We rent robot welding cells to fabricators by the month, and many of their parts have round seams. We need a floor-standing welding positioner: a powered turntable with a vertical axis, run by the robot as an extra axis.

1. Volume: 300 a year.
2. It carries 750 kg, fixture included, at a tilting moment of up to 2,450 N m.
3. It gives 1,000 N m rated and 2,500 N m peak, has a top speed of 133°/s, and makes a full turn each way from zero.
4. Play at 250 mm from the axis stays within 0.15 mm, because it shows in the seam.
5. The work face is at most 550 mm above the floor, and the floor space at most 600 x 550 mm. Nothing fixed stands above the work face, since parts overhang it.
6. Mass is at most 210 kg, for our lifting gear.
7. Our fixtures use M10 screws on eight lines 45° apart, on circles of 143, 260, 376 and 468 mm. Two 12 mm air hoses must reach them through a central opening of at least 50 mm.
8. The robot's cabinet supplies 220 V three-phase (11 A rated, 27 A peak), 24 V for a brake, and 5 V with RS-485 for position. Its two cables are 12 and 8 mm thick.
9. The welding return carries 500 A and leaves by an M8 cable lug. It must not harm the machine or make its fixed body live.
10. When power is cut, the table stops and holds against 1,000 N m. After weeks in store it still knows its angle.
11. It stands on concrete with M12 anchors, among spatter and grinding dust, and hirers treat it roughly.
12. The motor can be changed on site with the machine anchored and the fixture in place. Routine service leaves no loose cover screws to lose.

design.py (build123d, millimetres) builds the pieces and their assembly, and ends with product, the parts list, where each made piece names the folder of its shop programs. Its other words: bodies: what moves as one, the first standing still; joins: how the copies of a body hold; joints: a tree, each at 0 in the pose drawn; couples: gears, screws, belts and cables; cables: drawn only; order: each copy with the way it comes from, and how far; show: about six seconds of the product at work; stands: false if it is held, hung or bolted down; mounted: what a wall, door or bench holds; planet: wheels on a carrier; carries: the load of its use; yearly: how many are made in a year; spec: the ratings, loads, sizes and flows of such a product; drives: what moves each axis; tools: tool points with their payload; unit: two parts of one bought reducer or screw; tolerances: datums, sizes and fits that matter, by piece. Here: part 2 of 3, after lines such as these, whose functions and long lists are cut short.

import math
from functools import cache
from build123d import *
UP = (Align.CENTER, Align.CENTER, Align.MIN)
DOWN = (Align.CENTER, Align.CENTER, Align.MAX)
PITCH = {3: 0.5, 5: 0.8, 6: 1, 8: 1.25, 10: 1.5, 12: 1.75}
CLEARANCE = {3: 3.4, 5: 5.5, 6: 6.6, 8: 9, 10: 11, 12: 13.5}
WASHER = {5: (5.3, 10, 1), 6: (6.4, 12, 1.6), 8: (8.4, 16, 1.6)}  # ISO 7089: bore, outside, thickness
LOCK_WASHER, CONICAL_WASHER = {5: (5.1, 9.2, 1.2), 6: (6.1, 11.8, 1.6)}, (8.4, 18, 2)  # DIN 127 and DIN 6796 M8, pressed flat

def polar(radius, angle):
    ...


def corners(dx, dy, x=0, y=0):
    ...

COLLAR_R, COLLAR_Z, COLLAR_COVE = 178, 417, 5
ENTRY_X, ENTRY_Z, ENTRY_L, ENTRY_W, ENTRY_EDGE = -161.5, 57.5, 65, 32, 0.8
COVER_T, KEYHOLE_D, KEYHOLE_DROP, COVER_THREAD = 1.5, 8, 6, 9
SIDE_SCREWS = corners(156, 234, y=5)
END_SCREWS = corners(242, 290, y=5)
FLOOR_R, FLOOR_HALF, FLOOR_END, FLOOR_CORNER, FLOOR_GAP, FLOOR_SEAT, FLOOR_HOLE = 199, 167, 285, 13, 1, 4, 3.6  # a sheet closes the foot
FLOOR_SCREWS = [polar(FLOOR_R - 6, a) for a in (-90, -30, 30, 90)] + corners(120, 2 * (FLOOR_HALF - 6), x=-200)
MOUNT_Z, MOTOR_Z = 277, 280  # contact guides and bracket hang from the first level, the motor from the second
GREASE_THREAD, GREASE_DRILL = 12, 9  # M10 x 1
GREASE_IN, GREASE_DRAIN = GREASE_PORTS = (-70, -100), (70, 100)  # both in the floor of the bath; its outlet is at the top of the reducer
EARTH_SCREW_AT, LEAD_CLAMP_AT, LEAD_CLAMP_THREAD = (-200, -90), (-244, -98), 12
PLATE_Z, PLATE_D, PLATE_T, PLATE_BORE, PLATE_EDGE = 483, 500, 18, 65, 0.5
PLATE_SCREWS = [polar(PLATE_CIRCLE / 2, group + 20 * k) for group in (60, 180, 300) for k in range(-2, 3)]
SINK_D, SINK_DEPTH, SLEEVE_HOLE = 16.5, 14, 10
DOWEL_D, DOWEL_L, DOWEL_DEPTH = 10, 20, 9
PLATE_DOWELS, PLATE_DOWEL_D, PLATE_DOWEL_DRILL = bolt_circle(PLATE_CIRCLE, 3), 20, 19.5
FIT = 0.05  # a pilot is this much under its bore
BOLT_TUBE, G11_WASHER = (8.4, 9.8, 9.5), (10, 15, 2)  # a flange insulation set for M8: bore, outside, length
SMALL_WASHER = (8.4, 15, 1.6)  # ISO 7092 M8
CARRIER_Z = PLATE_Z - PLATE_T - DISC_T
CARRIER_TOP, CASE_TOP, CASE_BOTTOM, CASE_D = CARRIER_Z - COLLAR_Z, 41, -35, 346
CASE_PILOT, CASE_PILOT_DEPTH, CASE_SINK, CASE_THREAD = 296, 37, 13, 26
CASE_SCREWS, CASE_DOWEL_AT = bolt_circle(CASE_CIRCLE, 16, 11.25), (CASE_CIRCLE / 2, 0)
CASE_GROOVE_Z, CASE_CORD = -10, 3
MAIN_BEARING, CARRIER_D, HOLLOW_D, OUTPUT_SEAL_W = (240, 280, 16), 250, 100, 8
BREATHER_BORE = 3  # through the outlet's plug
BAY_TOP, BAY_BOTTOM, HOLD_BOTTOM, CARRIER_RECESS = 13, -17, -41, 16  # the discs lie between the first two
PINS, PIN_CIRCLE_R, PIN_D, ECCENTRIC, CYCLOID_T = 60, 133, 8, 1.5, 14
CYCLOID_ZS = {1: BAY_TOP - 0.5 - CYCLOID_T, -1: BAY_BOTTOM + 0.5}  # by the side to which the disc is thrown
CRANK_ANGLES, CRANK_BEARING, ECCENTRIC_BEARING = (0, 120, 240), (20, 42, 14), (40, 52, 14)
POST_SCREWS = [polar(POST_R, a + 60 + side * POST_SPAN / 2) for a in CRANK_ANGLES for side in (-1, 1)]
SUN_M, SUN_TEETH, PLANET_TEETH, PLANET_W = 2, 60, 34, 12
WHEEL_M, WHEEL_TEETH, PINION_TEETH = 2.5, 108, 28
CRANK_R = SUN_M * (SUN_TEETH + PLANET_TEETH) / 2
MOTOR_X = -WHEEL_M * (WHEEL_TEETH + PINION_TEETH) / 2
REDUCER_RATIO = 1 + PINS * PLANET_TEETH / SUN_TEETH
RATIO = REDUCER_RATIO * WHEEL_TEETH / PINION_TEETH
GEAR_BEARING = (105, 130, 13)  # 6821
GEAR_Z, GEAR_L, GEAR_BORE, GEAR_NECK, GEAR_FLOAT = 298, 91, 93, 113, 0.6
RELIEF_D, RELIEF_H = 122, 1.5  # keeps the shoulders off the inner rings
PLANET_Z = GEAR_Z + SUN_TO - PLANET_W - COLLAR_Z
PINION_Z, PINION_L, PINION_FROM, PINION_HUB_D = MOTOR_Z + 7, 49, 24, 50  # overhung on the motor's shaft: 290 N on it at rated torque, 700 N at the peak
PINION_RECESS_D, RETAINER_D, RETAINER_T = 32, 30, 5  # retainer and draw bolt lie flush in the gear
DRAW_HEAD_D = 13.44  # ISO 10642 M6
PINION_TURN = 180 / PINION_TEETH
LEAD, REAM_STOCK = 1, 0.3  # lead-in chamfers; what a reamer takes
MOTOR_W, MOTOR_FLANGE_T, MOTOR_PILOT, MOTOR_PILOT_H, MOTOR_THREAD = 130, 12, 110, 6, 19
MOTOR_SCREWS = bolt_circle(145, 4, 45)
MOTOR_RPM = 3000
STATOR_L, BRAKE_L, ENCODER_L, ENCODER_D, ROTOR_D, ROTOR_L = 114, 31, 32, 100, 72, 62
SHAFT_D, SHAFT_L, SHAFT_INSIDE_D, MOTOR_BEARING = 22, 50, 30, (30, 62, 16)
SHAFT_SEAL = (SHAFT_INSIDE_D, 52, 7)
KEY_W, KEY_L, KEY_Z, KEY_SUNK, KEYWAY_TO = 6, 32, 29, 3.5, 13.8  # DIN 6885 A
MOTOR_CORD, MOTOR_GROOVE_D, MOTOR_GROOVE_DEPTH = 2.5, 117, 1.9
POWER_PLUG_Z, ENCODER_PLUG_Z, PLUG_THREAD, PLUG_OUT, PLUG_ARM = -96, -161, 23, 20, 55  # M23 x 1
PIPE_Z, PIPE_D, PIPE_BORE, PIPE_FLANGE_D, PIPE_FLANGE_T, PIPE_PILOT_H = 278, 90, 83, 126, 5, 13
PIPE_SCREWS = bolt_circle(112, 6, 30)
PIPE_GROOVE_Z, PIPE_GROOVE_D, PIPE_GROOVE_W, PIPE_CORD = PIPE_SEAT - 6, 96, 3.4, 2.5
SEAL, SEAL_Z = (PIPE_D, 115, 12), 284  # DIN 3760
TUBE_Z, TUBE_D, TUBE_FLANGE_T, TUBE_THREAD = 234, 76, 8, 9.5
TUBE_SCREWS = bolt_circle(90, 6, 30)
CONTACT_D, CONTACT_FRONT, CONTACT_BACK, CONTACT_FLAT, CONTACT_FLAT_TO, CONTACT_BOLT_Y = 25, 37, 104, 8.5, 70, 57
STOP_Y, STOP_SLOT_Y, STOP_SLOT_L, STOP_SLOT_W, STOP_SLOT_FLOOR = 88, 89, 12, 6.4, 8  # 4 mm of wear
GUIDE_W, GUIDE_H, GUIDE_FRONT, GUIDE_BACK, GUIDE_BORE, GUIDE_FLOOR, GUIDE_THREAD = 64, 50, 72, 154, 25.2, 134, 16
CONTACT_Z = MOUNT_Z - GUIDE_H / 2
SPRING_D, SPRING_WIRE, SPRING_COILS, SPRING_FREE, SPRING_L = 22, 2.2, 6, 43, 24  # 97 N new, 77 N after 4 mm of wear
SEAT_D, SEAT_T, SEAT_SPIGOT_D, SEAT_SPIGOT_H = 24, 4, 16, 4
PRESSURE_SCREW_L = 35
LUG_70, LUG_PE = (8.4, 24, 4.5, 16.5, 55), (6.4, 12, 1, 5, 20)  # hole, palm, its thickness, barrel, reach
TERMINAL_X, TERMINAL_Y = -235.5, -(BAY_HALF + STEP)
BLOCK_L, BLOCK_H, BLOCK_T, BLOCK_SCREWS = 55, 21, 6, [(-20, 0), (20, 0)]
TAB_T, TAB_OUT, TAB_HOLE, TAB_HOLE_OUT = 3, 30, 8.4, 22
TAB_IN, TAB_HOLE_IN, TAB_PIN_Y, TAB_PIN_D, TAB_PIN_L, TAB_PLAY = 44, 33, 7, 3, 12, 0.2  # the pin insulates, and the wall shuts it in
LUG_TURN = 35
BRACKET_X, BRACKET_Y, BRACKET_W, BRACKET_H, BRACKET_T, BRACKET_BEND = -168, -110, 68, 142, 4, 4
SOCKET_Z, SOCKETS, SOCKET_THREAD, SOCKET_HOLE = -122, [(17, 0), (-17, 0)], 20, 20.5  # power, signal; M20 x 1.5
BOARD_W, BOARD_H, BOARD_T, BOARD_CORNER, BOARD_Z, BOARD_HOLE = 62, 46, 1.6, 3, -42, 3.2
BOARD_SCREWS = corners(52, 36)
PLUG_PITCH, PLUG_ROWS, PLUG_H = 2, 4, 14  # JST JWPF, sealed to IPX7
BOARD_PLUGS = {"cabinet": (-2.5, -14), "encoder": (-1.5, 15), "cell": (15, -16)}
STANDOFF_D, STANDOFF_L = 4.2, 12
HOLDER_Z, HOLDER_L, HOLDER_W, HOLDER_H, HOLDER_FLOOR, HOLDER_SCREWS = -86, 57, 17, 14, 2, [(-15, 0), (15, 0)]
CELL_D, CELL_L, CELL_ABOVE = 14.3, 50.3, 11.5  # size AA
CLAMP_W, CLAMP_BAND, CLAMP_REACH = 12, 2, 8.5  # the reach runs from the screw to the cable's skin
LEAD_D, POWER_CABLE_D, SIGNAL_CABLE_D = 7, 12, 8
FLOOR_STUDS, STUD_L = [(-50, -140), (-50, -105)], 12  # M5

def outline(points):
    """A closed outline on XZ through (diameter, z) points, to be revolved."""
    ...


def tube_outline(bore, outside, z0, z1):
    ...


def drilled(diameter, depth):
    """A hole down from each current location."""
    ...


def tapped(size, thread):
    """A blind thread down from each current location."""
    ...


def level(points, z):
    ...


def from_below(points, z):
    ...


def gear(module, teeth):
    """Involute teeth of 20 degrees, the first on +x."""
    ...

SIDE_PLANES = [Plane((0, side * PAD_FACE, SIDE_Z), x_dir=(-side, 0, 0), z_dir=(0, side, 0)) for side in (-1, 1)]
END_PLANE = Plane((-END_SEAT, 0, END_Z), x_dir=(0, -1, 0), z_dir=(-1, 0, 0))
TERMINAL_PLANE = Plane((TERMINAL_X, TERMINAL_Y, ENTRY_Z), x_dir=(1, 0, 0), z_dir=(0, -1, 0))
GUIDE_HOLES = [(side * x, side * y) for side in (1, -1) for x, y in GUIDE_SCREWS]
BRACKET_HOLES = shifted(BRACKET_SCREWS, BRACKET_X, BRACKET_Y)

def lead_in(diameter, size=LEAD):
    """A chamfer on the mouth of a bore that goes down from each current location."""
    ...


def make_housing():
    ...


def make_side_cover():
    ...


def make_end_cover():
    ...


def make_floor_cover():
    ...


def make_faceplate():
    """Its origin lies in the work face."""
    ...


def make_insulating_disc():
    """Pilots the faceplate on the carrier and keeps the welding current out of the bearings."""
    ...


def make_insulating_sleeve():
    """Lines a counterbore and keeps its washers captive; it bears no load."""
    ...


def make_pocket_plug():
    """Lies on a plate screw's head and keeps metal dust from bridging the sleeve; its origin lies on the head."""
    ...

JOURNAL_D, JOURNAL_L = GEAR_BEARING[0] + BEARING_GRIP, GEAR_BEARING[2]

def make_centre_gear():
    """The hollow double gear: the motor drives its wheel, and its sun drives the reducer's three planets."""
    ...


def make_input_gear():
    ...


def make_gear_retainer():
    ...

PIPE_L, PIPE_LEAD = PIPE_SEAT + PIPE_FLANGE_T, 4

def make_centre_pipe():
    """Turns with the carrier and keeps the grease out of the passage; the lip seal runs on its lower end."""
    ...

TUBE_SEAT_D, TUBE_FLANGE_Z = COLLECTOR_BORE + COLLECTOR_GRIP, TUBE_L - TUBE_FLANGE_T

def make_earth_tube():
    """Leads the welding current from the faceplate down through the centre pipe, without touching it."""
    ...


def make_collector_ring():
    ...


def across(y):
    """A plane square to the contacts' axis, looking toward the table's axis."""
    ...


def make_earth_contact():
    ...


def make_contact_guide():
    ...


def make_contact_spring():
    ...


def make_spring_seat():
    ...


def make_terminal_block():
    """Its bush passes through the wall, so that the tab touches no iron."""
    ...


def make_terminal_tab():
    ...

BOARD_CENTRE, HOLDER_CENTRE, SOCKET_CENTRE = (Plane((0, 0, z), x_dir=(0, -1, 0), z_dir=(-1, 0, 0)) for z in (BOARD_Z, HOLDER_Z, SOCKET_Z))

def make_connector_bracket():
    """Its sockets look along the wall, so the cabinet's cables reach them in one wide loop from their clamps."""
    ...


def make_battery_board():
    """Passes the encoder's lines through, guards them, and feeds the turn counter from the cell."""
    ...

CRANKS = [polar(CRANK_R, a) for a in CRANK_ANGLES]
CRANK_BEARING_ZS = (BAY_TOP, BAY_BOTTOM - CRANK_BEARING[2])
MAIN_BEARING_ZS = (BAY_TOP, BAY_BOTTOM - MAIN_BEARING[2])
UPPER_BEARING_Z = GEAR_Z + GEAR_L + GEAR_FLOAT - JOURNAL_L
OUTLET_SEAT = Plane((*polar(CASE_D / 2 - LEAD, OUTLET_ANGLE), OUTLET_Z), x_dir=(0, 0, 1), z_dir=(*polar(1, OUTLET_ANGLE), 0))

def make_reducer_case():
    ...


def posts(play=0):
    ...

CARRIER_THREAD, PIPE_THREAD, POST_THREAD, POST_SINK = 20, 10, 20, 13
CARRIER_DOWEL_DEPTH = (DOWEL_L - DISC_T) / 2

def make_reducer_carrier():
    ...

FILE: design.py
def make_reducer_hold_flange():
    shoulder, seat = MAIN_BEARING_ZS[1], UPPER_BEARING_Z + JOURNAL_L - COLLAR_Z
    with BuildPart() as flange:
        revolve(outline([(GEAR_BEARING[1], HOLD_BOTTOM), (CARRIER_D, HOLD_BOTTOM), (CARRIER_D, shoulder), (MAIN_BEARING[0], shoulder), (MAIN_BEARING[0], BAY_BOTTOM), (HOLLOW_D, BAY_BOTTOM),
                         (HOLLOW_D, seat + RELIEF_H), (RELIEF_D, seat + RELIEF_H), (RELIEF_D, seat), (GEAR_BEARING[1], seat)]))
        with Locations(*from_below([(0, 0)], HOLD_BOTTOM)):
            lead_in(GEAR_BEARING[1])
        with Locations(*level(CRANKS, BAY_BOTTOM)):
            drilled(*CRANK_BEARING[1:])
            drilled(CRANK_BEARING[1] - 6, BAY_BOTTOM - HOLD_BOTTOM)
        with Locations(*from_below(POST_SCREWS, HOLD_BOTTOM)):
            drilled(CLEARANCE[12], BAY_BOTTOM - HOLD_BOTTOM)
            drilled(20, POST_SINK)
    return flange.part


def make_cycloid_disc(side):
    """One lobe fewer than there are pins; side says which way its eccentrics point."""
    lobes, per_lobe, play = PINS - 1, 8, 0.15
    points = []
    for k in range(lobes * per_lobe):
        t = math.tau * k / (lobes * per_lobe)
        pin, throw = PIN_CIRCLE_R * complex(math.cos(t), math.sin(t)), -side * ECCENTRIC * complex(math.cos(PINS * t), math.sin(PINS * t))
        normal = pin + PINS * throw
        point = pin + throw - (PIN_D / 2 + play) * normal / abs(normal)
        points.append((point.real, point.imag))
    with BuildPart() as disc:
        with BuildSketch():
            with BuildLine():
                for k in range(0, len(points), 2):
                    ThreePointArc(points[k], points[k + 1], points[(k + 2) % len(points)])
            make_face()
            Circle(HOLLOW_D / 2 + 2, mode=Mode.SUBTRACT)
            with Locations(*CRANKS):
                Circle((ECCENTRIC_BEARING[1] + 2 * FIT) / 2, mode=Mode.SUBTRACT)
        extrude(amount=CYCLOID_T)
        extrude(posts(ECCENTRIC + 0.5), CYCLOID_T, dir=(0, 0, 1), mode=Mode.SUBTRACT)
    return disc.part


def make_crankshaft():
    with BuildPart() as crank:
        with Locations((0, 0, PLANET_Z)):
            Cylinder((CRANK_BEARING[0] - FIT) / 2, BAY_TOP + CRANK_BEARING[2] - 0.5 - PLANET_Z, align=UP)
        for side, z in CYCLOID_ZS.items():
            with Locations((side * ECCENTRIC, 0, z)):
                Cylinder(ECCENTRIC_BEARING[0] / 2, CYCLOID_T, align=UP)
    return crank.part


def make_planet_gear():
    with BuildPart() as planet:
        extrude(gear(SUN_M, PLANET_TEETH), PLANET_W)
        Cylinder((CRANK_BEARING[0] - FIT) / 2, PLANET_W, align=UP, mode=Mode.SUBTRACT)
    return planet.part


# ---------------------------------------------------------------- the bought servo motor; origins in its flange

ROTOR_Z, MOTOR_BEARING_ZS = -(STATOR_L + ROTOR_L) / 2, (-MOTOR_PILOT_H - MOTOR_BEARING[2], -STATOR_L)
BRAKE_DISC_Z, ENCODER_Z = -STATOR_L - BRAKE_L / 2, -STATOR_L - BRAKE_L
SHAFT_THREAD, PLUG_THREAD_L = 18, 14


def motor_section():
    with BuildSketch() as section:
        Rectangle(MOTOR_W, MOTOR_W)
        with Locations(*corners(MOTOR_W, MOTOR_W)):
            RectangleRounded(MOTOR_W * 0.4, MOTOR_W * 0.4, 12, mode=Mode.SUBTRACT)
    return section.sketch


def plug_seat(z):
    return Plane((-MOTOR_W / 2, 0, z), x_dir=(0, -1, 0), z_dir=(-1, 0, 0))


def receptacle(z):
    with Locations(plug_seat(z)):
        Box(30, 30, 20, align=DOWN)
        Cylinder(PLUG_THREAD / 2, PLUG_THREAD_L, align=UP)


def make_motor_stator():
    with BuildPart() as stator:
        with BuildSketch():
            RectangleRounded(MOTOR_W, MOTOR_W, 12)
            with Locations(*MOTOR_SCREWS):
                Circle(CLEARANCE[8] / 2, mode=Mode.SUBTRACT)
        extrude(amount=-MOTOR_FLANGE_T)
        extrude(motor_section(), -STATOR_L)
        Cylinder((MOTOR_PILOT - FIT) / 2, MOTOR_PILOT_H, align=UP)
        chamfer(stator.edges().group_by(Axis.Z)[-1], LEAD)
        receptacle(POWER_PLUG_Z)
        with Locations((0, 0, MOTOR_PILOT_H)):
            drilled(SHAFT_INSIDE_D + 2 * FIT, STATOR_L)
            drilled(*SHAFT_SEAL[1:])
        revolve(tube_outline(0, MOTOR_BEARING[1], -STATOR_L, -MOTOR_PILOT_H), mode=Mode.SUBTRACT)
        revolve(tube_outline(0, ROTOR_D + 1, ROTOR_Z - 4, ROTOR_Z + ROTOR_L + 4), mode=Mode.SUBTRACT)
    return stator.part


def make_motor_rotor():
    with BuildPart() as rotor:
        Cylinder(SHAFT_D / 2, SHAFT_L, align=UP)
        chamfer(rotor.edges().group_by(Axis.Z)[-1], LEAD)
        for diameter, z0, z1 in [(SHAFT_INSIDE_D - FIT, ENCODER_Z + 6, PINION_Z - MOTOR_Z), (ROTOR_D, ROTOR_Z, ROTOR_Z + ROTOR_L), (84, BRAKE_DISC_Z - 3, BRAKE_DISC_Z + 3), (9, ENCODER_Z - 12, 0),
                                 (44, ENCODER_Z - 14, ENCODER_Z - 12)]:  # shaft, magnets, brake disc, stub, code disc
            revolve(tube_outline(0, diameter, z0, z1))
        with BuildSketch(KEY_SEAT):
            SlotOverall(KEY_L, KEY_W)
        extrude(amount=KEY_W, mode=Mode.SUBTRACT)
        with Locations((0, 0, SHAFT_L)):
            tapped(6, SHAFT_THREAD)
    return rotor.part


def make_motor_brake():
    with BuildPart() as brake:
        extrude(Plane.XY.offset(ENCODER_Z) * motor_section(), BRAKE_L)
        revolve(tube_outline(0, SHAFT_INSIDE_D + 6, ENCODER_Z, -STATOR_L), mode=Mode.SUBTRACT)
        revolve(tube_outline(0, 88, BRAKE_DISC_Z - 3.2, BRAKE_DISC_Z + 3.2), mode=Mode.SUBTRACT)
    return brake.part


def make_motor_encoder():
    with BuildPart() as cap:
        with Locations((0, 0, ENCODER_Z)):
            Cylinder(ENCODER_D / 2, ENCODER_L, align=DOWN)
        fillet(cap.edges().group_by(Axis.Z)[0], 6)
        receptacle(ENCODER_PLUG_Z)
        with Locations((0, 0, ENCODER_Z)):
            drilled(ENCODER_D - 8, 16)
            drilled(ENCODER_D - 20, ENCODER_L - 4)
    return cap.part


def make_encoder_board():
    return make_washer(12, ENCODER_D - 12, BOARD_T)


def make_motor_plug():
    """An angled M23 plug; its cable leaves along +x."""
    with BuildPart() as plug:
        revolve(outline([(PLUG_THREAD, 2), (28, 2), (28, PLUG_OUT + 10), (22, PLUG_OUT + 14), (0, PLUG_OUT + 14), (0, PLUG_THREAD_L), (PLUG_THREAD, PLUG_THREAD_L)]))
        with BuildSketch(Plane.YZ.offset(PLUG_THREAD / 2)):
            with Locations((0, PLUG_OUT + 2)):
                Circle(10)
        extrude(amount=PLUG_ARM - PLUG_THREAD / 2)
        with Locations((0, 0, PLUG_THREAD_L + 1)):
            Box(PLUG_THREAD + 2, 18, 14, align=(Align.CENTER, Align.CENTER, Align.MIN))
    return plug.part


# ---------------------------------------------------------------- catalogue parts

KEY_SEAT = Plane((SHAFT_D / 2 - KEY_SUNK, 0, KEY_Z), x_dir=(0, 0, 1), z_dir=(1, 0, 0))
CAP_HEADS = {5: (8.5, 4), 6: (10, 5), 8: (13, 6), 12: (18, 10)}  # ISO 4762: head, key


def hexagon(flats, z=0):
    with BuildSketch(Plane.XY.offset(z)) as six:
        RegularPolygon(flats / 2, 6, major_radius=False)
    return six.sketch


def shank(size, length):
    revolve(outline([(0, 0), (size, 0), (size, 0.1 * size - length), (0.8 * size, -length), (0, -length)]))


@cache
def make_cap_screw(size, length):
    head, key = CAP_HEADS[size]
    with BuildPart() as screw:
        Cylinder(head / 2, size, align=UP)
        chamfer(screw.edges().group_by(Axis.Z)[-1], 0.09 * size)
        extrude(hexagon(key, size), -0.55 * size, mode=Mode.SUBTRACT)
        shank(size, length)
    return screw.part


@cache
def make_round_head_screw(head, height, length):
    """M3, with a button or a pan head."""
    with BuildPart() as screw:
        Cylinder(head / 2, height, align=UP)
        fillet(screw.edges().group_by(Axis.Z)[-1], 1.35)
        extrude(hexagon(2, height), -1, mode=Mode.SUBTRACT)
        shank(3, length)
    return screw.part


def make_countersunk_screw(length):
    """M6."""
    with BuildPart() as screw:
        Cone(6 / 2, DRAW_HEAD_D / 2, (DRAW_HEAD_D - 6) / 2, align=DOWN)
        shank(6, length)
        extrude(hexagon(4), -2.4, mode=Mode.SUBTRACT)
    return screw.part


@cache
def make_hex_bolt(length):
    with BuildPart() as bolt:
        extrude(hexagon(13), 5.3)
        shank(8, length)
    return bolt.part


@cache
def make_nut(size, flats, height):
    with BuildPart() as nut:
        extrude(hexagon(flats), height)
        Cylinder(size / 2, height, align=UP, mode=Mode.SUBTRACT)
    return nut.part


@cache
def make_lock_nut(size, flats, height, overall):
    """With a nylon ring."""
    ring = 0.94 * flats
    with BuildPart() as nut:
        extrude(hexagon(flats), height)
        revolve(outline([(size, height), (ring, height), (ring, overall - 0.9), (0.8 * flats, overall), (size, overall)]))
        Cylinder(size / 2, height, align=UP, mode=Mode.SUBTRACT)
    return nut.part


@cache
def make_stud():
    """M5, self-clinching; its head lies flush in the sheet."""
    with BuildPart() as stud:
        Cylinder(5 / 2, STUD_L, align=UP)
        chamfer(stud.edges().group_by(Axis.Z)[-1], 0.6)
    return stud.part


def make_set_screw(length):
    with BuildPart() as screw:
        shank(10, length)
        extrude(hexagon(5), -6, mode=Mode.SUBTRACT)
    return screw.part


@cache
def make_washer(bore, outside, thickness):
    """Also any other plain ring."""
    with BuildPart() as washer:
        revolve(tube_outline(bore, outside, 0, thickness))
    return washer.part


@cache
def make_lock_washer(bore, outside, thickness):
    with BuildPart() as washer:
        revolve(tube_outline(bore, outside, 0, thickness))
        Box(thickness, outside, thickness, align=(Align.CENTER, Align.MIN, Align.MIN), mode=Mode.SUBTRACT)
    return washer.part


@cache
def make_dowel(diameter, length):
    with BuildPart() as pin:
        Cylinder(diameter / 2, length, align=UP)
        chamfer(pin.edges().filter_by(GeomType.CIRCLE), min(diameter / 10, LEAD))
    return pin.part


def make_o_ring(bore, cord):
    with BuildPart() as ring:
        Torus((bore + cord) / 2, cord / 2)
    return ring.part


@cache
def make_inner_ring(bore, outside, width):
    middle = (bore + outside) / 2
    with BuildPart() as ring:
        revolve(tube_outline(bore, middle, 0, width))
        with Locations((0, 0, width / 2)):
            Torus(middle / 2, (outside - bore) / 8)
    return ring.part


@cache
def make_outer_ring(bore, outside, width):
    middle = (bore + outside) / 2
    with BuildPart() as ring:
        revolve(tube_outline(middle + 2 * FIT, outside, 0, width))
        with Locations((0, 0, width / 2)):
            Torus(middle / 2, (outside - bore) / 8 + 2 * FIT, mode=Mode.SUBTRACT)
    return ring.part


def make_lip_seal(shaft, outside, width, way=1):
    """Two lips; way says whether its open side, toward the grease, looks up or down."""
    grip = 0.6 + shaft / 125  # the free lip is this much under the shaft
    points = [(outside, 0), (outside, width), (outside - 5, width), (outside - 5, 3), (shaft + 7, 3), (shaft + 6, width - 1), (shaft + 1, width - 1), (shaft - grip, width - 2.5), (shaft + 2, 3), (shaft - grip / 2, 0)]
    with BuildPart() as seal:
        revolve(outline([(d, way * z) for d, z in points]))
    return seal.part


def clamp_eye(cable):
    return CLAMP_REACH + cable / 2, 0, CLAMP_BAND + cable / 2


def make_cable_clamp(cable):
    """Its origin lies under the screw; the cable runs along y."""
    eye = clamp_eye(cable)
    with BuildPart() as clamp:
        with BuildSketch():
            Circle(CLAMP_W / 2)
            Rectangle(eye[0] + CLAMP_BAND, CLAMP_W, align=(Align.MIN, Align.CENTER))
            Circle(WASHER[5][0] / 2, mode=Mode.SUBTRACT)
        extrude(amount=CLAMP_BAND)
        with Locations(eye):
            Cylinder(cable / 2 + CLAMP_BAND - 0.1, CLAMP_W, rotation=(90, 0, 0))
            Cylinder(cable / 2 + 0.1, CLAMP_W, rotation=(90, 0, 0), mode=Mode.SUBTRACT)
    return clamp.part


def make_key():
    with BuildPart() as key:
        with BuildSketch():
            SlotOverall(KEY_L, KEY_W)
        extrude(amount=KEY_W)
    return key.part


def make_grease_nipple():
    with BuildPart() as nipple:
        extrude(hexagon(11), 4)
        revolve(outline([(0, 4), (5, 4), (5, 6.5), (6.5, 8), (6.5, 9), (4, 10.5), (0, 10.5)]))
        shank(10, 5.5)
    return nipple.part


@cache
def make_drain_plug():
    with BuildPart() as plug:
        Cylinder(7, 3, align=UP)
        shank(10, 8)
        extrude(hexagon(5, 3), -5, mode=Mode.SUBTRACT)
    return plug.part


def make_breather_plug():
    with BuildPart() as plug:
        add(make_drain_plug())
        drilled(BREATHER_BORE, GREASE_THREAD)
    return plug.part


@cache
def make_cable_lug(hole, palm, thickness, barrel, reach):
    """The cable leaves along +x."""
    with BuildPart() as lug:
        with BuildSketch():
            Circle(palm / 2)
            Rectangle(palm * 0.9, palm, align=(Align.MIN, Align.CENTER))
            Circle(hole / 2, mode=Mode.SUBTRACT)
        extrude(amount=thickness)
        with BuildSketch(Plane.YZ.offset(palm * 0.75)):
            with Locations((0, barrel / 2 + 0.2)):
                Circle(barrel / 2)
        extrude(amount=reach - palm * 0.75)
    return lug.part


SOCKET_BACK, SOCKET_NUT = 16, (SOCKET_THREAD, 24, 5)


def make_socket():
    """A keyed M23 panel socket that looks along its own -z; its origin lies on the panel."""
    with BuildPart() as socket:
        revolve(outline([(0, SOCKET_BACK), (SOCKET_THREAD, SOCKET_BACK), (SOCKET_THREAD, 0), (28, 0), (28, -4), (PLUG_THREAD, -4), (PLUG_THREAD, -20), (19, -20), (19, -8), (0, -8)]))
        with Locations((9.5, 0, -8)):
            Box(2, 2, 12, align=DOWN)
    return socket.part


def make_cell_holder():
    with BuildPart() as holder:
        Box(HOLDER_L, HOLDER_W, HOLDER_H, align=UP)
        with Locations((0, 0, CELL_ABOVE)):
            Cylinder(CELL_D / 2, CELL_L, rotation=(0, 90, 0), mode=Mode.SUBTRACT)
        with Locations(*level(HOLDER_SCREWS, HOLDER_H)):
            drilled(7, HOLDER_H - HOLDER_FLOOR)
            drilled(CLEARANCE[3], HOLDER_H)
    return holder.part


def make_cell():
    with BuildPart() as cell:
        Cylinder(CELL_D / 2, CELL_L - 1.2, align=UP)
        Cylinder(2.55, CELL_L, align=UP)
    return cell.part


# ---------------------------------------------------------------- places


def up(z, x=0, y=0):
    return Location((x, y, z))


def down(z, x=0, y=0, turn=0):
    """Upside down, with its own +x turned about the vertical."""
    return Plane((x, y, z), x_dir=(*polar(1, turn), 0), z_dir=(0, 0, -1)).location


REDUCER, MOTOR, BRACKET = up(COLLAR_Z), up(MOTOR_Z, MOTOR_X), up(MOUNT_Z, BRACKET_X, BRACKET_Y)
ROTOR = MOTOR * Rot(0, 0, PINION_TURN)
PINION = ROTOR * up(PINION_Z - MOTOR_Z)
TERMINAL = TERMINAL_PLANE.location
CONTACTS = {side: Location((0, 0, CONTACT_Z), (0, 0, 90 - 90 * side)) for side in (1, -1)}
CONTACT_LUGS = [down(CONTACT_Z - CONTACT_FLAT, 0, side * CONTACT_BOLT_Y, 180) for side in CONTACTS]
TAB_BOLT_AT = (TERMINAL_X, TERMINAL_Y + TAB_HOLE_IN)
TAB_LUGS = [up(ENTRY_Z + TAB_T / 2, *TAB_BOLT_AT) * Rot(0, 0, LUG_TURN), down(ENTRY_Z - TAB_T / 2, *TAB_BOLT_AT, LUG_TURN)]
EARTH_LUG, LEAD_CLAMP = down(MOUNT_Z, *EARTH_SCREW_AT, -90), down(MOUNT_Z, *LEAD_CLAMP_AT, -90)
FLOOR_CLAMPS = [up(FLOOR_SEAT, x, y) * Rot(0, 0, -90) for x, y in FLOOR_STUDS]
BOARD = BRACKET * BOARD_CENTRE.offset(STANDOFF_L - BRACKET_T).location
HOLDER = BRACKET * HOLDER_CENTRE.location
SOCKET_PLACES = [BRACKET * SOCKET_CENTRE.location * up(-BRACKET_T, x, y) for x, y in SOCKETS]
PLUG_PLACES = [MOTOR * plug_seat(z).location for z in (POWER_PLUG_Z, ENCODER_PLUG_Z)]
FLOOR_PLANE = Plane(down(FLOOR_SEAT))
COVER_SEATS = [(END_PLANE, END_SCREWS), *[(seat, SIDE_SCREWS) for seat in SIDE_PLANES], (FLOOR_PLANE, FLOOR_SCREWS)]
SLEEVE_Z = PLATE_Z - SINK_DEPTH
ON_LUG, ON_LUG_WASHER = up(LUG_70[2]), up(LUG_70[2] + CONICAL_WASHER[2])

if __name__ == "__main__":
    side_cover, sleeve, crankshaft, planet, plug, socket = make_side_cover(), make_insulating_sleeve(), make_crankshaft(), make_planet_gear(), make_motor_plug(), make_socket()
    contact, guide, spring, spring_seat, pressure_screw = make_earth_contact(), make_contact_guide(), make_contact_spring(), make_spring_seat(), make_set_screw(PRESSURE_SCREW_L)
    assembly = Compound(children=[
        Location() * make_housing(),  # Housing-1
        END_PLANE.location * make_end_cover(),  # End cover-1
        *[seat.location * side_cover for seat in SIDE_PLANES],  # Side cover
        FLOOR_PLANE.location * make_floor_cover(),  # Floor cover-1
        *[seat.location * up(COVER_T, x, y) * make_round_head_screw(5.7, 1.65, 8) for seat, screws in COVER_SEATS for x, y in screws],  # Cover screw
        up(PLATE_Z) * make_faceplate(),  # Faceplate-1
        up(CARRIER_Z) * make_insulating_disc(),  # Insulating disc-1

        *[up(CARRIER_Z - CARRIER_DOWEL_DEPTH, x, y) * make_dowel(PLATE_DOWEL_D, DOWEL_L) for x, y in PLATE_DOWELS],  # Insulating dowel
        *[up(CARRIER_Z, x, y) * make_washer(*BOLT_TUBE) for x, y in PLATE_SCREWS],  # Insulating tube
        *[up(SLEEVE_Z, x, y) * make_washer(*G11_WASHER) for x, y in PLATE_SCREWS],  # Insulating washer
        *[up(SLEEVE_Z, x, y) * sleeve for x, y in PLATE_SCREWS],  # Insulating sleeve
        *[up(SLEEVE_Z + G11_WASHER[2], x, y) * make_washer(*SMALL_WASHER) for x, y in PLATE_SCREWS],  # Plate washer
        *[up(SLEEVE_Z + G11_WASHER[2] + SMALL_WASHER[2], x, y) * make_cap_screw(8, 30) for x, y in PLATE_SCREWS],  # Plate screw, thread lock
        *[up(SLEEVE_Z + G11_WASHER[2] + SMALL_WASHER[2] + 8, x, y) * make_pocket_plug() for x, y in PLATE_SCREWS],  # Pocket plug
        REDUCER * make_reducer_case(),  # Reducer case-1
        REDUCER * make_reducer_carrier(),  # Reducer carrier-1
        REDUCER * make_reducer_hold_flange(),  # Reducer hold flange-1
        *[REDUCER * down(HOLD_BOTTOM + POST_SINK, x, y) * make_cap_screw(12, 30) for x, y in POST_SCREWS],  # Reducer post screw
        *[REDUCER * up(z) * make_outer_ring(*MAIN_BEARING) for z in MAIN_BEARING_ZS],  # Main bearing outer ring
        *[REDUCER * up(z) * make_inner_ring(*MAIN_BEARING) for z in MAIN_BEARING_ZS],  # Main bearing inner ring
        REDUCER * up(CASE_TOP) * make_lip_seal(CARRIER_D, MAIN_BEARING[1], OUTPUT_SEAL_W, -1),  # Output seal-1
        REDUCER * up(CYCLOID_ZS[1], ECCENTRIC) * make_cycloid_disc(1),  # Upper cycloid disc-1
        REDUCER * up(CYCLOID_ZS[-1], -ECCENTRIC) * make_cycloid_disc(-1),  # Lower cycloid disc-1
        *[REDUCER * up(0, x, y) * crankshaft for x, y in CRANKS],  # Crankshaft
        *[REDUCER * up(PLANET_Z, *polar(CRANK_R, a)) * Rot(0, 0, a + 180 / PLANET_TEETH) * planet for a in CRANK_ANGLES],  # Planet gear
        *[REDUCER * up(z, x + side * ECCENTRIC, y) * make_washer(*ECCENTRIC_BEARING) for x, y in CRANKS for side, z in CYCLOID_ZS.items()],  # Eccentric bearing
        *[REDUCER * up(z, x, y) * make_washer(*CRANK_BEARING) for x, y in CRANKS for z in CRANK_BEARING_ZS],  # Crank bearing
        up(UPPER_BEARING_Z) * make_outer_ring(*GEAR_BEARING),  # Upper gear bearing outer ring-1
        up(UPPER_BEARING_Z) * make_inner_ring(*GEAR_BEARING),  # Upper gear bearing inner ring-1
        REDUCER * up(CASE_GROOVE_Z) * make_o_ring(291, CASE_CORD),  # Case O-ring-1
        REDUCER * up(-DOWEL_DEPTH, *CASE_DOWEL_AT) * make_dowel(DOWEL_D, DOWEL_L),  # Case dowel-1
        *[REDUCER * up(CASE_TOP - CASE_SINK, x, y) * make_cap_screw(12, 50) for x, y in CASE_SCREWS],  # Case screw, thread lock
        up(GEAR_Z) * make_centre_gear(),  # Centre gear-1
        up(GEAR_Z) * make_outer_ring(*GEAR_BEARING),  # Lower gear bearing outer ring-1
        up(GEAR_Z) * make_inner_ring(*GEAR_BEARING),  # Lower gear bearing inner ring-1
        up(SEAL_Z) * make_lip_seal(*SEAL),  # Pipe seal-1
        up(PIPE_Z) * make_centre_pipe(),  # Centre pipe-1
        up(PIPE_Z + PIPE_GROOVE_Z) * make_o_ring(PIPE_GROOVE_D, PIPE_CORD),  # Pipe O-ring-1
        *[up(PIPE_Z + PIPE_L, x, y) * make_cap_screw(5, 12) for x, y in PIPE_SCREWS],  # Pipe screw, thread lock
        MOTOR * make_motor_stator(),  # Motor stator-1
        MOTOR * make_motor_brake(),  # Motor brake-1
        MOTOR * make_motor_encoder(),  # Motor encoder-1
        MOTOR * up(ENCODER_Z - 16) * make_encoder_board(),  # Encoder board-1
        *[MOTOR * up(z) * make_washer(*MOTOR_BEARING) for z in MOTOR_BEARING_ZS],  # Motor bearing
        MOTOR * up(MOTOR_PILOT_H - SHAFT_SEAL[2]) * make_lip_seal(*SHAFT_SEAL),  # Motor shaft seal-1
        ROTOR * make_motor_rotor(),  # Motor rotor-1
        ROTOR * KEY_SEAT.location * make_key(),  # Shaft key-1
        PINION * make_input_gear(),  # Input gear-1
        PINION * up(PINION_L - RETAINER_T) * make_gear_retainer(),  # Gear retainer-1
        PINION * up(PINION_L) * make_countersunk_screw(20),  # Draw bolt, thread lock-1
        MOTOR * up(MOTOR_GROOVE_DEPTH / 2) * make_o_ring(MOTOR_PILOT, MOTOR_CORD),  # Motor O-ring-1
        *[MOTOR * down(-MOTOR_FLANGE_T, x, y) * make_washer(*WASHER[8]) for x, y in MOTOR_SCREWS],  # Washer M8
        *[MOTOR * down(-MOTOR_FLANGE_T - WASHER[8][2], x, y) * make_cap_screw(8, 30) for x, y in MOTOR_SCREWS],  # Motor screw, thread lock
        PLUG_PLACES[0] * plug,  # Motor power plug-1
        PLUG_PLACES[1] * plug,  # Encoder plug-1
        down(MOUNT_Z, *GREASE_IN) * make_grease_nipple(),  # Grease nipple-1
        down(MOUNT_Z, *GREASE_DRAIN) * make_drain_plug(),  # Grease drain plug-1
        REDUCER * OUTLET_SEAT.location * make_breather_plug(),  # Grease outlet plug-1
        up(TUBE_Z) * make_earth_tube(),  # Earth tube-1
        up(TUBE_Z) * make_collector_ring(),  # Collector ring-1
        *[down(TUBE_Z + TUBE_FLANGE_Z, x, y) * make_cap_screw(5, 16) for x, y in TUBE_SCREWS],  # Tube screw, thread lock
        *[place * guide for place in CONTACTS.values()],  # Contact guide
        *[place * contact for place in CONTACTS.values()],  # Earth contact
        *[place * across(CONTACT_BACK + SPRING_L).location * spring for place in CONTACTS.values()],  # Contact spring
        *[place * across(CONTACT_BACK + SPRING_L + SEAT_T).location * spring_seat for place in CONTACTS.values()],  # Spring seat
        *[place * across(CONTACT_BACK + SPRING_L + SEAT_T + PRESSURE_SCREW_L).location * down(0) * pressure_screw for place in CONTACTS.values()],  # Pressure screw
        *[place * across(GUIDE_BACK).location * down(0) * make_nut(10, 16, 5) for place in CONTACTS.values()],  # Pressure lock nut
        *[place * down(-GUIDE_H / 2, 0, STOP_Y) * make_cap_screw(6, 16) for place in CONTACTS.values()],  # Contact stop screw
        *[down(MOUNT_Z - GUIDE_H, x, y) * make_washer(*WASHER[6]) for x, y in GUIDE_HOLES],  # Washer M6
        *[down(MOUNT_Z - GUIDE_H - WASHER[6][2], x, y) * make_cap_screw(6, 65) for x, y in GUIDE_HOLES],  # Guide screw, thread lock
        *[place * make_cable_lug(*LUG_70) for place in CONTACT_LUGS + TAB_LUGS],  # Welding lug
        *[place * ON_LUG * make_washer(*CONICAL_WASHER) for place in CONTACT_LUGS + TAB_LUGS],  # Lug washer
        *[place * ON_LUG_WASHER * make_hex_bolt(25) for place in CONTACT_LUGS],  # Lug bolt
        TAB_LUGS[0] * ON_LUG_WASHER * make_hex_bolt(30),  # Terminal bolt-1
        TAB_LUGS[1] * ON_LUG_WASHER * make_lock_nut(8, 13, 6.8, 9.2),  # Lug nut-1
        TERMINAL * make_terminal_block(),  # Terminal block-1
        up(ENTRY_Z - TAB_T / 2, TERMINAL_X, TERMINAL_Y) * make_terminal_tab(),  # Terminal tab-1
        up(ENTRY_Z - TAB_PIN_L / 2, TERMINAL_X, TERMINAL_Y + TAB_PIN_Y) * make_dowel(TAB_PIN_D, TAB_PIN_L),  # Tab pin-1
        *[TERMINAL * up(BLOCK_T, x, y) * make_washer(*WASHER[5]) for x, y in BLOCK_SCREWS],  # Washer M5
        *[TERMINAL * up(BLOCK_T + WASHER[5][2], x, y) * make_lock_washer(*LOCK_WASHER[5]) for x, y in BLOCK_SCREWS],  # Lock washer M5
        *[TERMINAL * up(BLOCK_T + WASHER[5][2] + LOCK_WASHER[5][2], x, y) * make_cap_screw(5, 16) for x, y in BLOCK_SCREWS],  # Terminal screw
        BRACKET * make_connector_bracket(),  # Connector bracket-1
        *[down(MOUNT_Z - BRACKET_T, x, y) * make_cap_screw(6, 16) for x, y in BRACKET_HOLES],  # Bracket screw, thread lock
        SOCKET_PLACES[0] * socket,  # Power socket-1
        SOCKET_PLACES[1] * socket,  # Signal socket-1
        *[place * up(BRACKET_T) * make_nut(*SOCKET_NUT) for place in SOCKET_PLACES],  # Socket nut
        *[BOARD * up(-STANDOFF_L, x, y) * make_washer(3, STANDOFF_D, STANDOFF_L) for x, y in BOARD_SCREWS],  # Standoff
        BOARD * make_battery_board(),  # Battery board-1
        *[BOARD * up(BOARD_T, x, y) * make_round_head_screw(5.6, 2.4, 6) for x, y in BOARD_SCREWS],  # Pan screw
        HOLDER * make_cell_holder(),  # Cell holder-1
        *[HOLDER * up(HOLDER_FLOOR, x, y) * make_round_head_screw(5.6, 2.4, 6) for x, y in HOLDER_SCREWS],  # Pan screw
        HOLDER * up(CELL_ABOVE, -CELL_L / 2) * Rot(0, 90, 0) * make_cell(),  # Encoder cell-1
        EARTH_LUG * make_cable_lug(*LUG_PE),  # Earth lug-1
        EARTH_LUG * up(LUG_PE[2]) * make_washer(*WASHER[6]),  # Washer M6
        EARTH_LUG * up(LUG_PE[2] + WASHER[6][2]) * make_lock_washer(*LOCK_WASHER[6]),  # Lock washer M6-1
        EARTH_LUG * up(LUG_PE[2] + WASHER[6][2] + LOCK_WASHER[6][2]) * make_cap_screw(6, 16),  # Protective earth screw-1
        LEAD_CLAMP * make_cable_clamp(LEAD_D),  # Encoder lead clamp-1
        LEAD_CLAMP * up(CLAMP_BAND) * make_cap_screw(5, 12),  # Clamp screw, thread lock-1
        FLOOR_CLAMPS[0] * make_cable_clamp(POWER_CABLE_D),  # Power cable clamp-1
        FLOOR_CLAMPS[1] * make_cable_clamp(SIGNAL_CABLE_D),  # Signal cable clamp-1
        *[place * up(-COVER_T) * make_stud() for place in FLOOR_CLAMPS],  # Clamp stud
        *[place * up(CLAMP_BAND) * make_lock_nut(5, 8, 4.7, 6.2) for place in FLOOR_CLAMPS],  # Clamp nut
    ])


# ---------------------------------------------------------------- the product

REDUCER_UNIT = "hollow cycloidal reducer, 200C class, 346 mm case, 35:1, 1960 N m rated, 4900 N m peak, 8820 N m tilting moment, with its angular contact main bearings and an M10 x 1 grease port"
MOTOR_UNIT = "AC servo motor, 130 frame, 177 long, 2.0 kW, 220 V 11 A, 9.55 N m rated, 28.6 N m peak, 2000 rpm rated, 3000 rpm top, with 24 V 12 N m brake and 17-bit multi-turn absolute encoder"
PLATE_SCREW, CASE_SCREW, PIPE_SCREW, TUBE_SCREW, MOTOR_SCREW, GUIDE_SCREW, BRACKET_SCREW, CLAMP_SCREW, DRAW_BOLT = (
    f"{name}, thread lock" for name in ("Plate screw", "Case screw", "Pipe screw", "Tube screw", "Motor screw", "Guide screw", "Bracket screw", "Clamp screw", "Draw bolt"))
X, Y, Z, BACK, FRONT, BELOW = [1, 0, 0], [0, 1, 0], [0, 0, 1], [-1, 0, 0], [0, -1, 0], [0, 0, -1]


def copies(name, last=1, first=1):
    return [f"{name}-{k}" for k in range(first, last + 1)]


def one_each(*names):
    return [f"{name}-1" for name in names]


def made(folder, material, finish):
    return {"folder": folder, "material": material, "finish": finish}


def bought(name, finish, material, grams, **more):
    return {"bought": name, "finish": finish, "material": material, "grams": grams, **more}


def in_reducer(grams, finish="steel", **more):
    return bought(REDUCER_UNIT, finish, "steel", grams, **more)


def thread(male, size, pitch, start, end):
    return {"male": male, "d": size, "pitch": pitch, "from": list(start), "to": list(end)}


def female(size, points, z, depth):
    return [thread(False, size, PITCH[size], (x, y, z), (x, y, z - depth)) for x, y in points]


def plug_thread(z):
    return [thread(True, PLUG_THREAD, 1, plug_seat(z).origin, plug_seat(z).offset(PLUG_THREAD_L).origin)]


def put(parts, way=None, travel=30, **more):
    return {"put": parts, **({"from": way, "travel": travel} if way else {}), **more}


def leaving(place, at, way):
    """Where a cable leaves a fitting."""
    start = (place * Location(at)).position
    return ["frame", list(start), list((place * Location(Vector(at) + Vector(way))).position - start)]


def entering(place, at, way):
    body, point, direction = leaving(place, at, way)
    return [body, point, [-v for v in direction]]


def via(point, way):
    return ["frame", list(point), list(way)]


def lug_end(lug):
    return (lug[4], 0, lug[3] / 2), X


def clamp_end(cable, side):
    x, _, z = clamp_eye(cable)
    return (x, side * CLAMP_W / 2, z), [0, side, 0]


def board_plug(name):
    return (*BOARD_PLUGS[name], BOARD_T + PLUG_H), Z


def contact_steps(k, outward):
    inward = [-v for v in outward]
    return {"group": f"contact {k}", "steps": [
        put([f"Contact guide-{k}"]), put([f"Spring seat-{k}"], inward, 70), put([f"Contact spring-{k}"], inward, 70), put([f"Earth contact-{k}"], inward, 45), put([f"Contact stop screw-{k}"], BELOW),
        put([f"Pressure screw-{k}"], outward), put([f"Pressure lock nut-{k}"], outward), put([f"Welding lug-{k}"], BELOW), put([f"Lug washer-{k}"], BELOW), put([f"Lug bolt-{k}"], BELOW, 35)]}


REDUCER_FIXED = one_each("Reducer case", "Output seal") + copies("Main bearing outer ring", 2)
REDUCER_OUTPUT = one_each("Reducer carrier", "Reducer hold flange", "Upper gear bearing outer ring") + copies("Reducer post screw", 6) + copies("Main bearing inner ring", 2) + copies("Crank bearing", 6)
CRANK_BODIES = {f"crank {k}": [f"Crankshaft-{k}", f"Planet gear-{k}", *copies("Eccentric bearing", 2 * k, 2 * k - 1)] for k in (1, 2, 3)}
DISC_BODIES = {"upper disc": ["Upper cycloid disc-1"], "lower disc": ["Lower cycloid disc-1"]}
REDUCER_PARTS = REDUCER_FIXED + REDUCER_OUTPUT + ["Upper gear bearing inner ring-1"] + [copy for body in (*CRANK_BODIES.values(), *DISC_BODIES.values()) for copy in body]
MOTOR_PARTS = one_each("Motor stator", "Motor brake", "Motor encoder", "Encoder board", "Motor rotor", "Motor shaft seal") + copies("Motor bearing", 2)
PLATE_FIXING = ("Insulating tube", "Insulating washer", "Plate washer", "Insulating sleeve", PLATE_SCREW)
THROUGH_END_WINDOW = [[-20, 40, 0], [-100, 0, 0]]
PLUG_END, SOCKET_END = ((PLUG_ARM, 0, PLUG_OUT + 2), X), ((0, 0, SOCKET_BACK), Z)

product = {
    "name": "Single-axis servo welding positioner, 750 kg",
    "yearly": 300,
    "pieces": {
        "Housing": made("housing", "cast iron", "#1552c0 paint"),
        "End cover": made("end_cover", "steel DC01", "#dad6da paint"),
        "Side cover": made("side_cover", "steel DC01", "#dad6da paint"),
        "Floor cover": made("floor_cover", "steel DC01", "#0c0c0e paint"),
        "Faceplate": made("faceplate", "steel C45", "#868487 phosphate"),
        # The disc bears 8 MPa and the sleeves nothing; what carries the screws' force and the torque is bought in glass-epoxy G11
        "Insulating disc": made("insulating_disc", "phenolic laminate", "black plastic"),
        "Insulating sleeve": made("insulating_sleeve", "phenolic laminate", "black plastic"),
        # Both gears are cut from bar that is sold hardened and tempered (30 HRC), their teeth last, so no quench warps them.
        "Centre gear": made("centre_gear", "alloy steel 42CrMo4", "steel"),
        "Input gear": made("input_gear", "alloy steel 42CrMo4", "steel"),
        "Gear retainer": made("gear_retainer", "free-cutting steel 11SMnPb30", "blackened steel"),
        "Centre pipe": made("centre_pipe", "steel C45", "steel"),
        "Earth tube": made("earth_tube", "structural steel S355", "blackened steel"),
        "Collector ring": made("collector_ring", "phosphor bronze", "bronze"),
        "Earth contact": made("earth_contact", "copper", "copper"),
        "Contact guide": made("contact_guide", "phenolic laminate", "#6b3f22 plastic"),
        "Contact spring": made("contact_spring", "spring steel", "steel"),
        "Spring seat": made("spring_seat", "phenolic laminate", "#6b3f22 plastic"),
        "Terminal block": made("terminal_block", "phenolic laminate", "#38383c plastic"),
        "Terminal tab": made("terminal_tab", "copper", "#3c3c42 nickel"),
        "Connector bracket": made("connector_bracket", "mild steel S235", "zinc steel"),
        "Battery board": made("battery_board", "FR4", "green plastic"),
        "Reducer case": in_reducer(14100, "#0c0c0e paint", threads=[thread(False, 10, 1, OUTLET_SEAT.origin, OUTLET_SEAT.offset(-GREASE_THREAD).origin)]),
        "Reducer carrier": in_reducer(11400, "blackened steel", threads=female(8, PLATE_SCREWS, CARRIER_TOP, CARRIER_THREAD) + female(5, PIPE_SCREWS, CARRIER_TOP - CARRIER_RECESS, PIPE_THREAD)
                                      + female(12, POST_SCREWS, BAY_BOTTOM, -POST_THREAD - 2)),
        "Reducer hold flange": in_reducer(5600, "blackened steel"),
        "Reducer post screw": in_reducer(45, threads=[thread(True, 12, PITCH[12], (0, 0, 0), (0, 0, -30))]),
        "Main bearing outer ring": in_reducer(850),
        "Main bearing inner ring": in_reducer(1100),
        "Output seal": bought(REDUCER_UNIT, "black rubber", "rubber NBR", 120),
        "Upper cycloid disc": in_reducer(2650),
        "Lower cycloid disc": in_reducer(2650),
        "Crankshaft": in_reducer(400),
        "Planet gear": in_reducer(310),
        "Eccentric bearing": in_reducer(75),
        "Crank bearing": in_reducer(100),
        "Upper gear bearing outer ring": in_reducer(160),
        "Upper gear bearing inner ring": in_reducer(170),
        "Motor stator": bought(MOTOR_UNIT, "black paint", "steel", 4800, threads=plug_thread(POWER_PLUG_Z)),
        "Motor rotor": bought(MOTOR_UNIT, "steel", "steel", 2400, threads=female(6, [(0, 0)], SHAFT_L, SHAFT_THREAD)),
        "Motor brake": bought(MOTOR_UNIT, "dark grey paint", "steel", 1200),
        "Motor encoder": bought(MOTOR_UNIT, "#b02020 paint", "aluminium", 310, threads=plug_thread(ENCODER_PLUG_Z)),
        "Encoder board": bought(MOTOR_UNIT, "green plastic", "FR4", 25),
        "Motor bearing": bought(MOTOR_UNIT, "steel", "steel", 200),
        "Motor shaft seal": bought(MOTOR_UNIT, "#5a3a2a rubber", "rubber FKM", 15),
        "Lower gear bearing outer ring": bought("ball bearing 6821 C3, 105 x 130 x 13", "steel", "steel", 160),
        "Lower gear bearing inner ring": bought("ball bearing 6821 C3, 105 x 130 x 13", "steel", "steel", 170),
        "Pipe seal": bought("two-lip shaft seal DIN 3760 AS 90 x 115 x 12, FKM", "#5a3a2a rubber", "rubber FKM", 60),
        "Case O-ring": {"bought": "ORING 291x3", "material": "rubber NBR"},
        "Pipe O-ring": {"bought": "ORING 96x2.5", "material": "rubber NBR"},
        "Motor O-ring": {"bought": "ORING 110x2.5", "material": "rubber NBR"},
        "Shaft key": bought("parallel key DIN 6885 A 6 x 6 x 32", "steel", "steel", 9),
        "Case dowel": {"bought": "ISO2338 10x20"},
        "Tab pin": bought("glass-epoxy dowel pin 3 x 12", "#b8c090 plastic", "FR4", 0.2),
        "Insulating dowel": bought("ground glass-epoxy G11 dowel pin 20 x 20", "#b8c090 plastic", "FR4", 12),
        "Insulating tube": bought("glass-epoxy G11 bolt sleeve for M8, 8.4 x 9.8 x 9.5", "#b8c090 plastic", "FR4", 0.4),
        "Insulating washer": bought("glass-epoxy G11 washer for a sleeved M8, 10 x 15 x 2, cut from sheet", "#b8c090 plastic", "FR4", 0.4),
        "Pocket plug": bought("moulded FKM plug for a 13.5 mm bore, 2 thick, with a ribbed stem for the key socket of an M8 cap screw", "red rubber", "rubber FKM", 0.7),
        "Grease nipple": bought("grease nipple DIN 71412 A M10 x 1", "zinc steel", "steel", 8, threads=[thread(True, 10, 1, (0, 0, 0), (0, 0, -5.5))]),
        **{f"Grease {port} plug": bought(f"{kind} with sealant", "zinc steel", "steel", 7, threads=[thread(True, 10, 1, (0, 0, 0), (0, 0, -8))])
           for port, kind in (("outlet", "gearbox breather plug (splash baffle, wire-mesh filter) M10 x 1"), ("drain", "screw plug DIN 908 M10 x 1"))},
        "Cover screw": {"bought": "ISO7380 M3x8", "finish": "stainless steel"},
        PLATE_SCREW: {"bought": "ISO4762 M8x30", "finish": "steel"},
        CASE_SCREW: {"bought": "ISO4762 M12x50", "finish": "blackened steel"},
        PIPE_SCREW: {"bought": "ISO4762 M5x12"},
        TUBE_SCREW: {"bought": "ISO4762 M5x16"},
        MOTOR_SCREW: {"bought": "ISO4762 M8x30"},
        GUIDE_SCREW: {"bought": "ISO4762 M6x65"},
        BRACKET_SCREW: {"bought": "ISO4762 M6x16"},
        CLAMP_SCREW: {"bought": "ISO4762 M5x12"},
        DRAW_BOLT: {"bought": "ISO10642 M6x20"},
        "Clamp stud": {"bought": "STUD M5x12"},
        "Clamp nut": {"bought": "ISO7040 M5"},
        **{f"{what} clamp": bought(f"rubber-lined cable clamp DIN 3016, {d} x {CLAMP_W}", "zinc steel", "steel", 6)
           for what, d in (("Encoder lead", LEAD_D), ("Power cable", POWER_CABLE_D), ("Signal cable", SIGNAL_CABLE_D))},
        "Contact stop screw": {"bought": "ISO4762 M6x16"},
        "Protective earth screw": {"bought": "ISO4762 M6x16"},
        "Terminal screw": {"bought": "ISO4762 M5x16", "finish": "zinc steel"},
        "Pressure screw": {"bought": "ISO4026 M10x35"},
        "Pressure lock nut": {"bought": "ISO4035 M10"},
        "Lug bolt": {"bought": "ISO4017 M8x25"},
        "Terminal bolt": {"bought": "ISO4017 M8x30"},
        "Lug nut": {"bought": "ISO7040 M8"},
        "Pan screw": {"bought": "ISO7045 M3x6"},
        "Standoff": {"bought": "STANDOFF M3x12"},
        "Washer M5": {"bought": "ISO7089 M5", "finish": "zinc steel"},
        "Washer M6": {"bought": "ISO7089 M6"},
        "Washer M8": {"bought": "ISO7089 M8"},
        "Plate washer": bought("hardened washer ISO 7092 M8", "blackened steel", "steel", 1.5),
        "Lock washer M5": bought("lock washer DIN 127 M5", "zinc steel", "steel", 0.4),
        "Lock washer M6": bought("lock washer DIN 127 M6", "zinc steel", "steel", 0.8),
        "Lug washer": bought("conical washer DIN 6796 M8", "zinc steel", "steel", 3),
        "Welding lug": bought("tubular cable lug 70 mm2 M8, tinned copper", "tin", "copper", 45),
        "Earth lug": bought("ring cable lug 2.5 mm2 M6, tinned copper", "tin", "copper", 2),
        "Motor power plug": bought("keyed M23 angled power plug, 6 poles, 630 V 30 A", "nickel", "zinc", 130, threads=[thread(False, PLUG_THREAD, 1, (0, 0, 2), (0, 0, PLUG_THREAD_L))]),
        "Encoder plug": bought("keyed M23 angled signal plug, 12 poles, shielded", "nickel", "zinc", 120, threads=[thread(False, PLUG_THREAD, 1, (0, 0, 2), (0, 0, PLUG_THREAD_L))]),
        "Power socket": bought("keyed M23 panel power socket, 6 poles, 630 V 30 A", "nickel", "zinc", 60, threads=[thread(True, SOCKET_THREAD, 1.5, (0, 0, 0), (0, 0, SOCKET_BACK))]),
        "Signal socket": bought("keyed M23 panel signal socket, 12 poles, shielded", "nickel", "zinc", 55, threads=[thread(True, SOCKET_THREAD, 1.5, (0, 0, 0), (0, 0, SOCKET_BACK))]),
        "Socket nut": bought("brass lock nut M20 x 1.5", "nickel", "brass", 8, threads=[thread(False, SOCKET_THREAD, 1.5, (0, 0, 0), (0, 0, SOCKET_NUT[2]))]),
        "Cell holder": bought("plastic clip for one AA cell", "black plastic", "PP", 6),
        "Encoder cell": bought("lithium thionyl chloride primary cell ER14505 (AA), 3.6 V 2.4 Ah, sleeved all over, with welded leads and a sealed keyed plug", "#6a3fa0 plastic", "steel", 18),
    },
    "bodies": {
        "frame": ["Housing-1"],
        "table": REDUCER_OUTPUT + one_each("Faceplate", "Insulating disc", "Centre pipe", "Pipe O-ring", "Earth tube", "Collector ring") + copies("Insulating dowel", 3)
        + [copy for part in (*PLATE_FIXING, "Pocket plug") for copy in copies(part, 15)] + copies(PIPE_SCREW, 6) + copies(TUBE_SCREW, 6),
        **CRANK_BODIES,
        **DISC_BODIES,
        "centre gear": one_each("Centre gear", "Lower gear bearing inner ring", "Upper gear bearing inner ring"),
        "rotor": one_each("Motor rotor", "Shaft key", "Input gear", "Gear retainer", DRAW_BOLT),
    },
    "joins": [
        *[[f"{part}-1", "Housing-1", "press"] for part in ("Pipe seal", "Case dowel")],
        ["Lower gear bearing inner ring-1", "Centre gear-1", "press"],
        *[[dowel, "Reducer carrier-1", "press"] for dowel in copies("Insulating dowel", 3)],
        *[[sleeve, "Faceplate-1", "glue"] for sleeve in copies("Insulating sleeve", 15)],  # epoxy for 150 C
        *[[f"Pocket plug-{k}", f"Insulating sleeve-{k}", "press"] for k in range(1, 16)],
        *[[stud, "Floor cover-1", "press"] for stud in copies("Clamp stud", 2)],
        ["Collector ring-1", "Earth tube-1", "press"],
        ["Encoder cell-1", "Cell holder-1", "snap"],
        *[[standoff, "Connector bracket-1", "press"] for standoff in copies("Standoff", 4)],
    ],
    "joints": [
        {"name": "table", "type": "hinge", "on": "frame", "moves": "table", "at": [0, 0, COLLAR_Z], "axis": Z, "range": [-360, 360]},  # a software limit: nothing stops an endless turn
        *[{"name": crank, "type": "hinge", "on": "table", "moves": crank, "at": [x, y, COLLAR_Z], "axis": Z} for crank, (x, y) in zip(CRANK_BODIES, CRANKS)],
        # Each disc rides on all three cranks
        *[{"name": disc, "type": "hinge", "on": "crank 1", "moves": disc, "at": [CRANK_R + side * ECCENTRIC, 0, COLLAR_Z + z + CYCLOID_T / 2], "axis": Z} for disc, (side, z) in zip(DISC_BODIES, CYCLOID_ZS.items())],
        {"name": "centre gear", "type": "hinge", "on": "frame", "moves": "centre gear", "at": [0, 0, GEAR_Z + JOURNAL_L / 2], "axis": Z},
        {"name": "rotor", "type": "hinge", "on": "frame", "moves": "rotor", "at": [MOTOR_X, 0, MOTOR_Z], "axis": Z},
    ],
    "couples": [
        *[{"follows": crank, "drive": "table", "ratio": -PINS, "between": [f"Crankshaft-{k}", "Reducer carrier-1"], "unit": True} for k, crank in enumerate(CRANK_BODIES, 1)],
        *[{"follows": disc, "drive": "table", "ratio": PINS, "between": [parts[0], "Reducer carrier-1"], "unit": True} for disc, parts in DISC_BODIES.items()],
        {"follows": "centre gear", "drive": "crank 1", "ratio": -REDUCER_RATIO / PINS, "between": ["Centre gear-1", "Planet gear-1"], "planet": True},  # the sun drives all three planets
        {"follows": "rotor", "drive": "centre gear", "ratio": -WHEEL_TEETH / PINION_TEETH, "between": ["Input gear-1", "Centre gear-1"]},
    ],
    # 9.55 and 28.6 N m at the motor, through 135:1 at 80%, give 1030 and 3090 N m; the amplifier limits the peak. Rated torque holds to 89 degrees a second.
    "drives": [{"joint": "table", "by": ["Motor stator-1", "Motor rotor-1"], "rated": 1000, "peak": 2500, "speed": round(6 * MOTOR_RPM / RATIO), "brake": True}],
    "tools": [{"on": "Faceplate-1", "at": [0, 0, PLATE_Z], "payload_kg": 750}],
    "carries": [{"on": ["Faceplate-1"], "newtons": 7360}],
    "stands": False,  # it is anchored to the floor
    "mounted": ["Housing-1"],

    # Rails, all from the robot's cabinet, which holds their fuses, and whose safety circuit cuts the amplifier and drops the brake:
    #   motor    220 V three-phase, 11 A rated, 27 A at the amplifier's limit, from the external-axis amplifier: power socket, 4 x 2.5 mm2, motor power plug
    #   brake    24 V 0.9 A, from the amplifier's brake output: two more cores of the same cable
    #   encoder  5 V 0.15 A and RS-485, from the amplifier's encoder port: signal socket, battery board, encoder plug
    #   backup   3.6 V 0.1 mA, from the encoder cell: battery board, encoder plug
    #   earth    from the power socket's earth pin to its own screw in the housing
    #   welding return, 500 A, insulated from the housing: faceplate, earth tube, collector ring, two contacts, 2 x 70 mm2 extra-flexible H01N2-E, terminal tab;
    #            the contacts run in copper paste, which is renewed monthly through the side covers
    "cables": [
        {"d": 11, "finish": "orange rubber", "through": [leaving(SOCKET_PLACES[0], *SOCKET_END), entering(PLUG_PLACES[0], *PLUG_END)]},
        {"d": 6, "finish": "green rubber", "through": [leaving(SOCKET_PLACES[1], *SOCKET_END), via((-222, -100, 188), Z), entering(BOARD, *board_plug("cabinet"))]},
        {"d": LEAD_D, "finish": "green rubber", "through": [leaving(BOARD, *board_plug("encoder")), entering(LEAD_CLAMP, *clamp_end(LEAD_D, -1)), leaving(LEAD_CLAMP, *clamp_end(LEAD_D, 1)),
                                                            via((-273, -116, 247), (0, -0.3, -1)), via((-262, -128, 175), BELOW), entering(PLUG_PLACES[1], *PLUG_END)]},
        {"d": 2.5, "finish": "red rubber", "through": [leaving(HOLDER, (HOLDER_L / 2 - 2, 0, HOLDER_H), Z), via((-204, -131, 205), Z), entering(BOARD, *board_plug("cell"))]},
        {"d": 4, "finish": "#b8c020 rubber", "through": [leaving(EARTH_LUG, *lug_end(LUG_PE)), via((-208, -139, 245), BELOW), via((-208, -139, 190), BELOW), entering(SOCKET_PLACES[0], (0, 8, SOCKET_BACK), Z)]},
        {"d": 15, "finish": "black rubber", "through": [leaving(CONTACT_LUGS[0], *lug_end(LUG_70)), via((-103, 57, 185), BELOW), via((-84, 18, 95), (0.1, -0.75, -0.65)), via((-112, -52, 50), (-0.75, -0.65, -0.15)),
                                                        entering(TAB_LUGS[1], *lug_end(LUG_70))]},
        {"d": 15, "finish": "black rubber", "through": [leaving(CONTACT_LUGS[1], *lug_end(LUG_70)), via((-103, -57, 185), BELOW), via((-98, -62, 128), BELOW), entering(TAB_LUGS[0], *lug_end(LUG_70))]},
    ],
    # Grease (NLGI 00, 3.6 litres) is pumped in at the nipple until it leaves the outlet above the upper main bearing, and none is drained:
    # the warm test run drives out the surplus, and the outlet then takes its breather plug. From there on the machine stays upright.
    # The bath is drained before the motor comes off. Two lock screws, M10 x 1, 45 long with a plain tip 8 x 28, then go into
    # both grease ports and press on the centre gear's wheel, 4 N m each. Grease, paste, lock screws and floor anchors aren't listed
    "order": [
        put(["Housing-1"]),
        put(["Pipe seal-1"], Z, 130),
        {"group": "centre gear", "steps": [put(["Centre gear-1"]), put(one_each("Lower gear bearing outer ring", "Lower gear bearing inner ring"), BELOW)]},
        put(["@centre gear"], Z, 125),
        put(["Case dowel-1"], Z),
        {"group": "reducer", "steps": [put(REDUCER_PARTS), put(["Case O-ring-1"], in_place="opened")]},  # O-rings are stretched into their grooves
        put(["@reducer"], Z, 80),
        put(copies(CASE_SCREW, 16), Z, 70),
        {"group": "pipe", "steps": [put(["Centre pipe-1"]), put(["Pipe O-ring-1"], in_place="opened")]},
        put(["@pipe"], Z, 180),
        put(copies(PIPE_SCREW, 6), Z, 35),
        put(copies("Insulating dowel", 3), Z),
        put(["Insulating disc-1"], Z),
        {"group": "plate", "steps": [put(["Earth tube-1"]), put(["Collector ring-1"], BELOW, 45), put(["Faceplate-1"], Z), put(copies(TUBE_SCREW, 6), BELOW)]},
        put(["@plate"], Z, 240),
        *[put(copies(part, 15), Z, 45) for part in PLATE_FIXING],
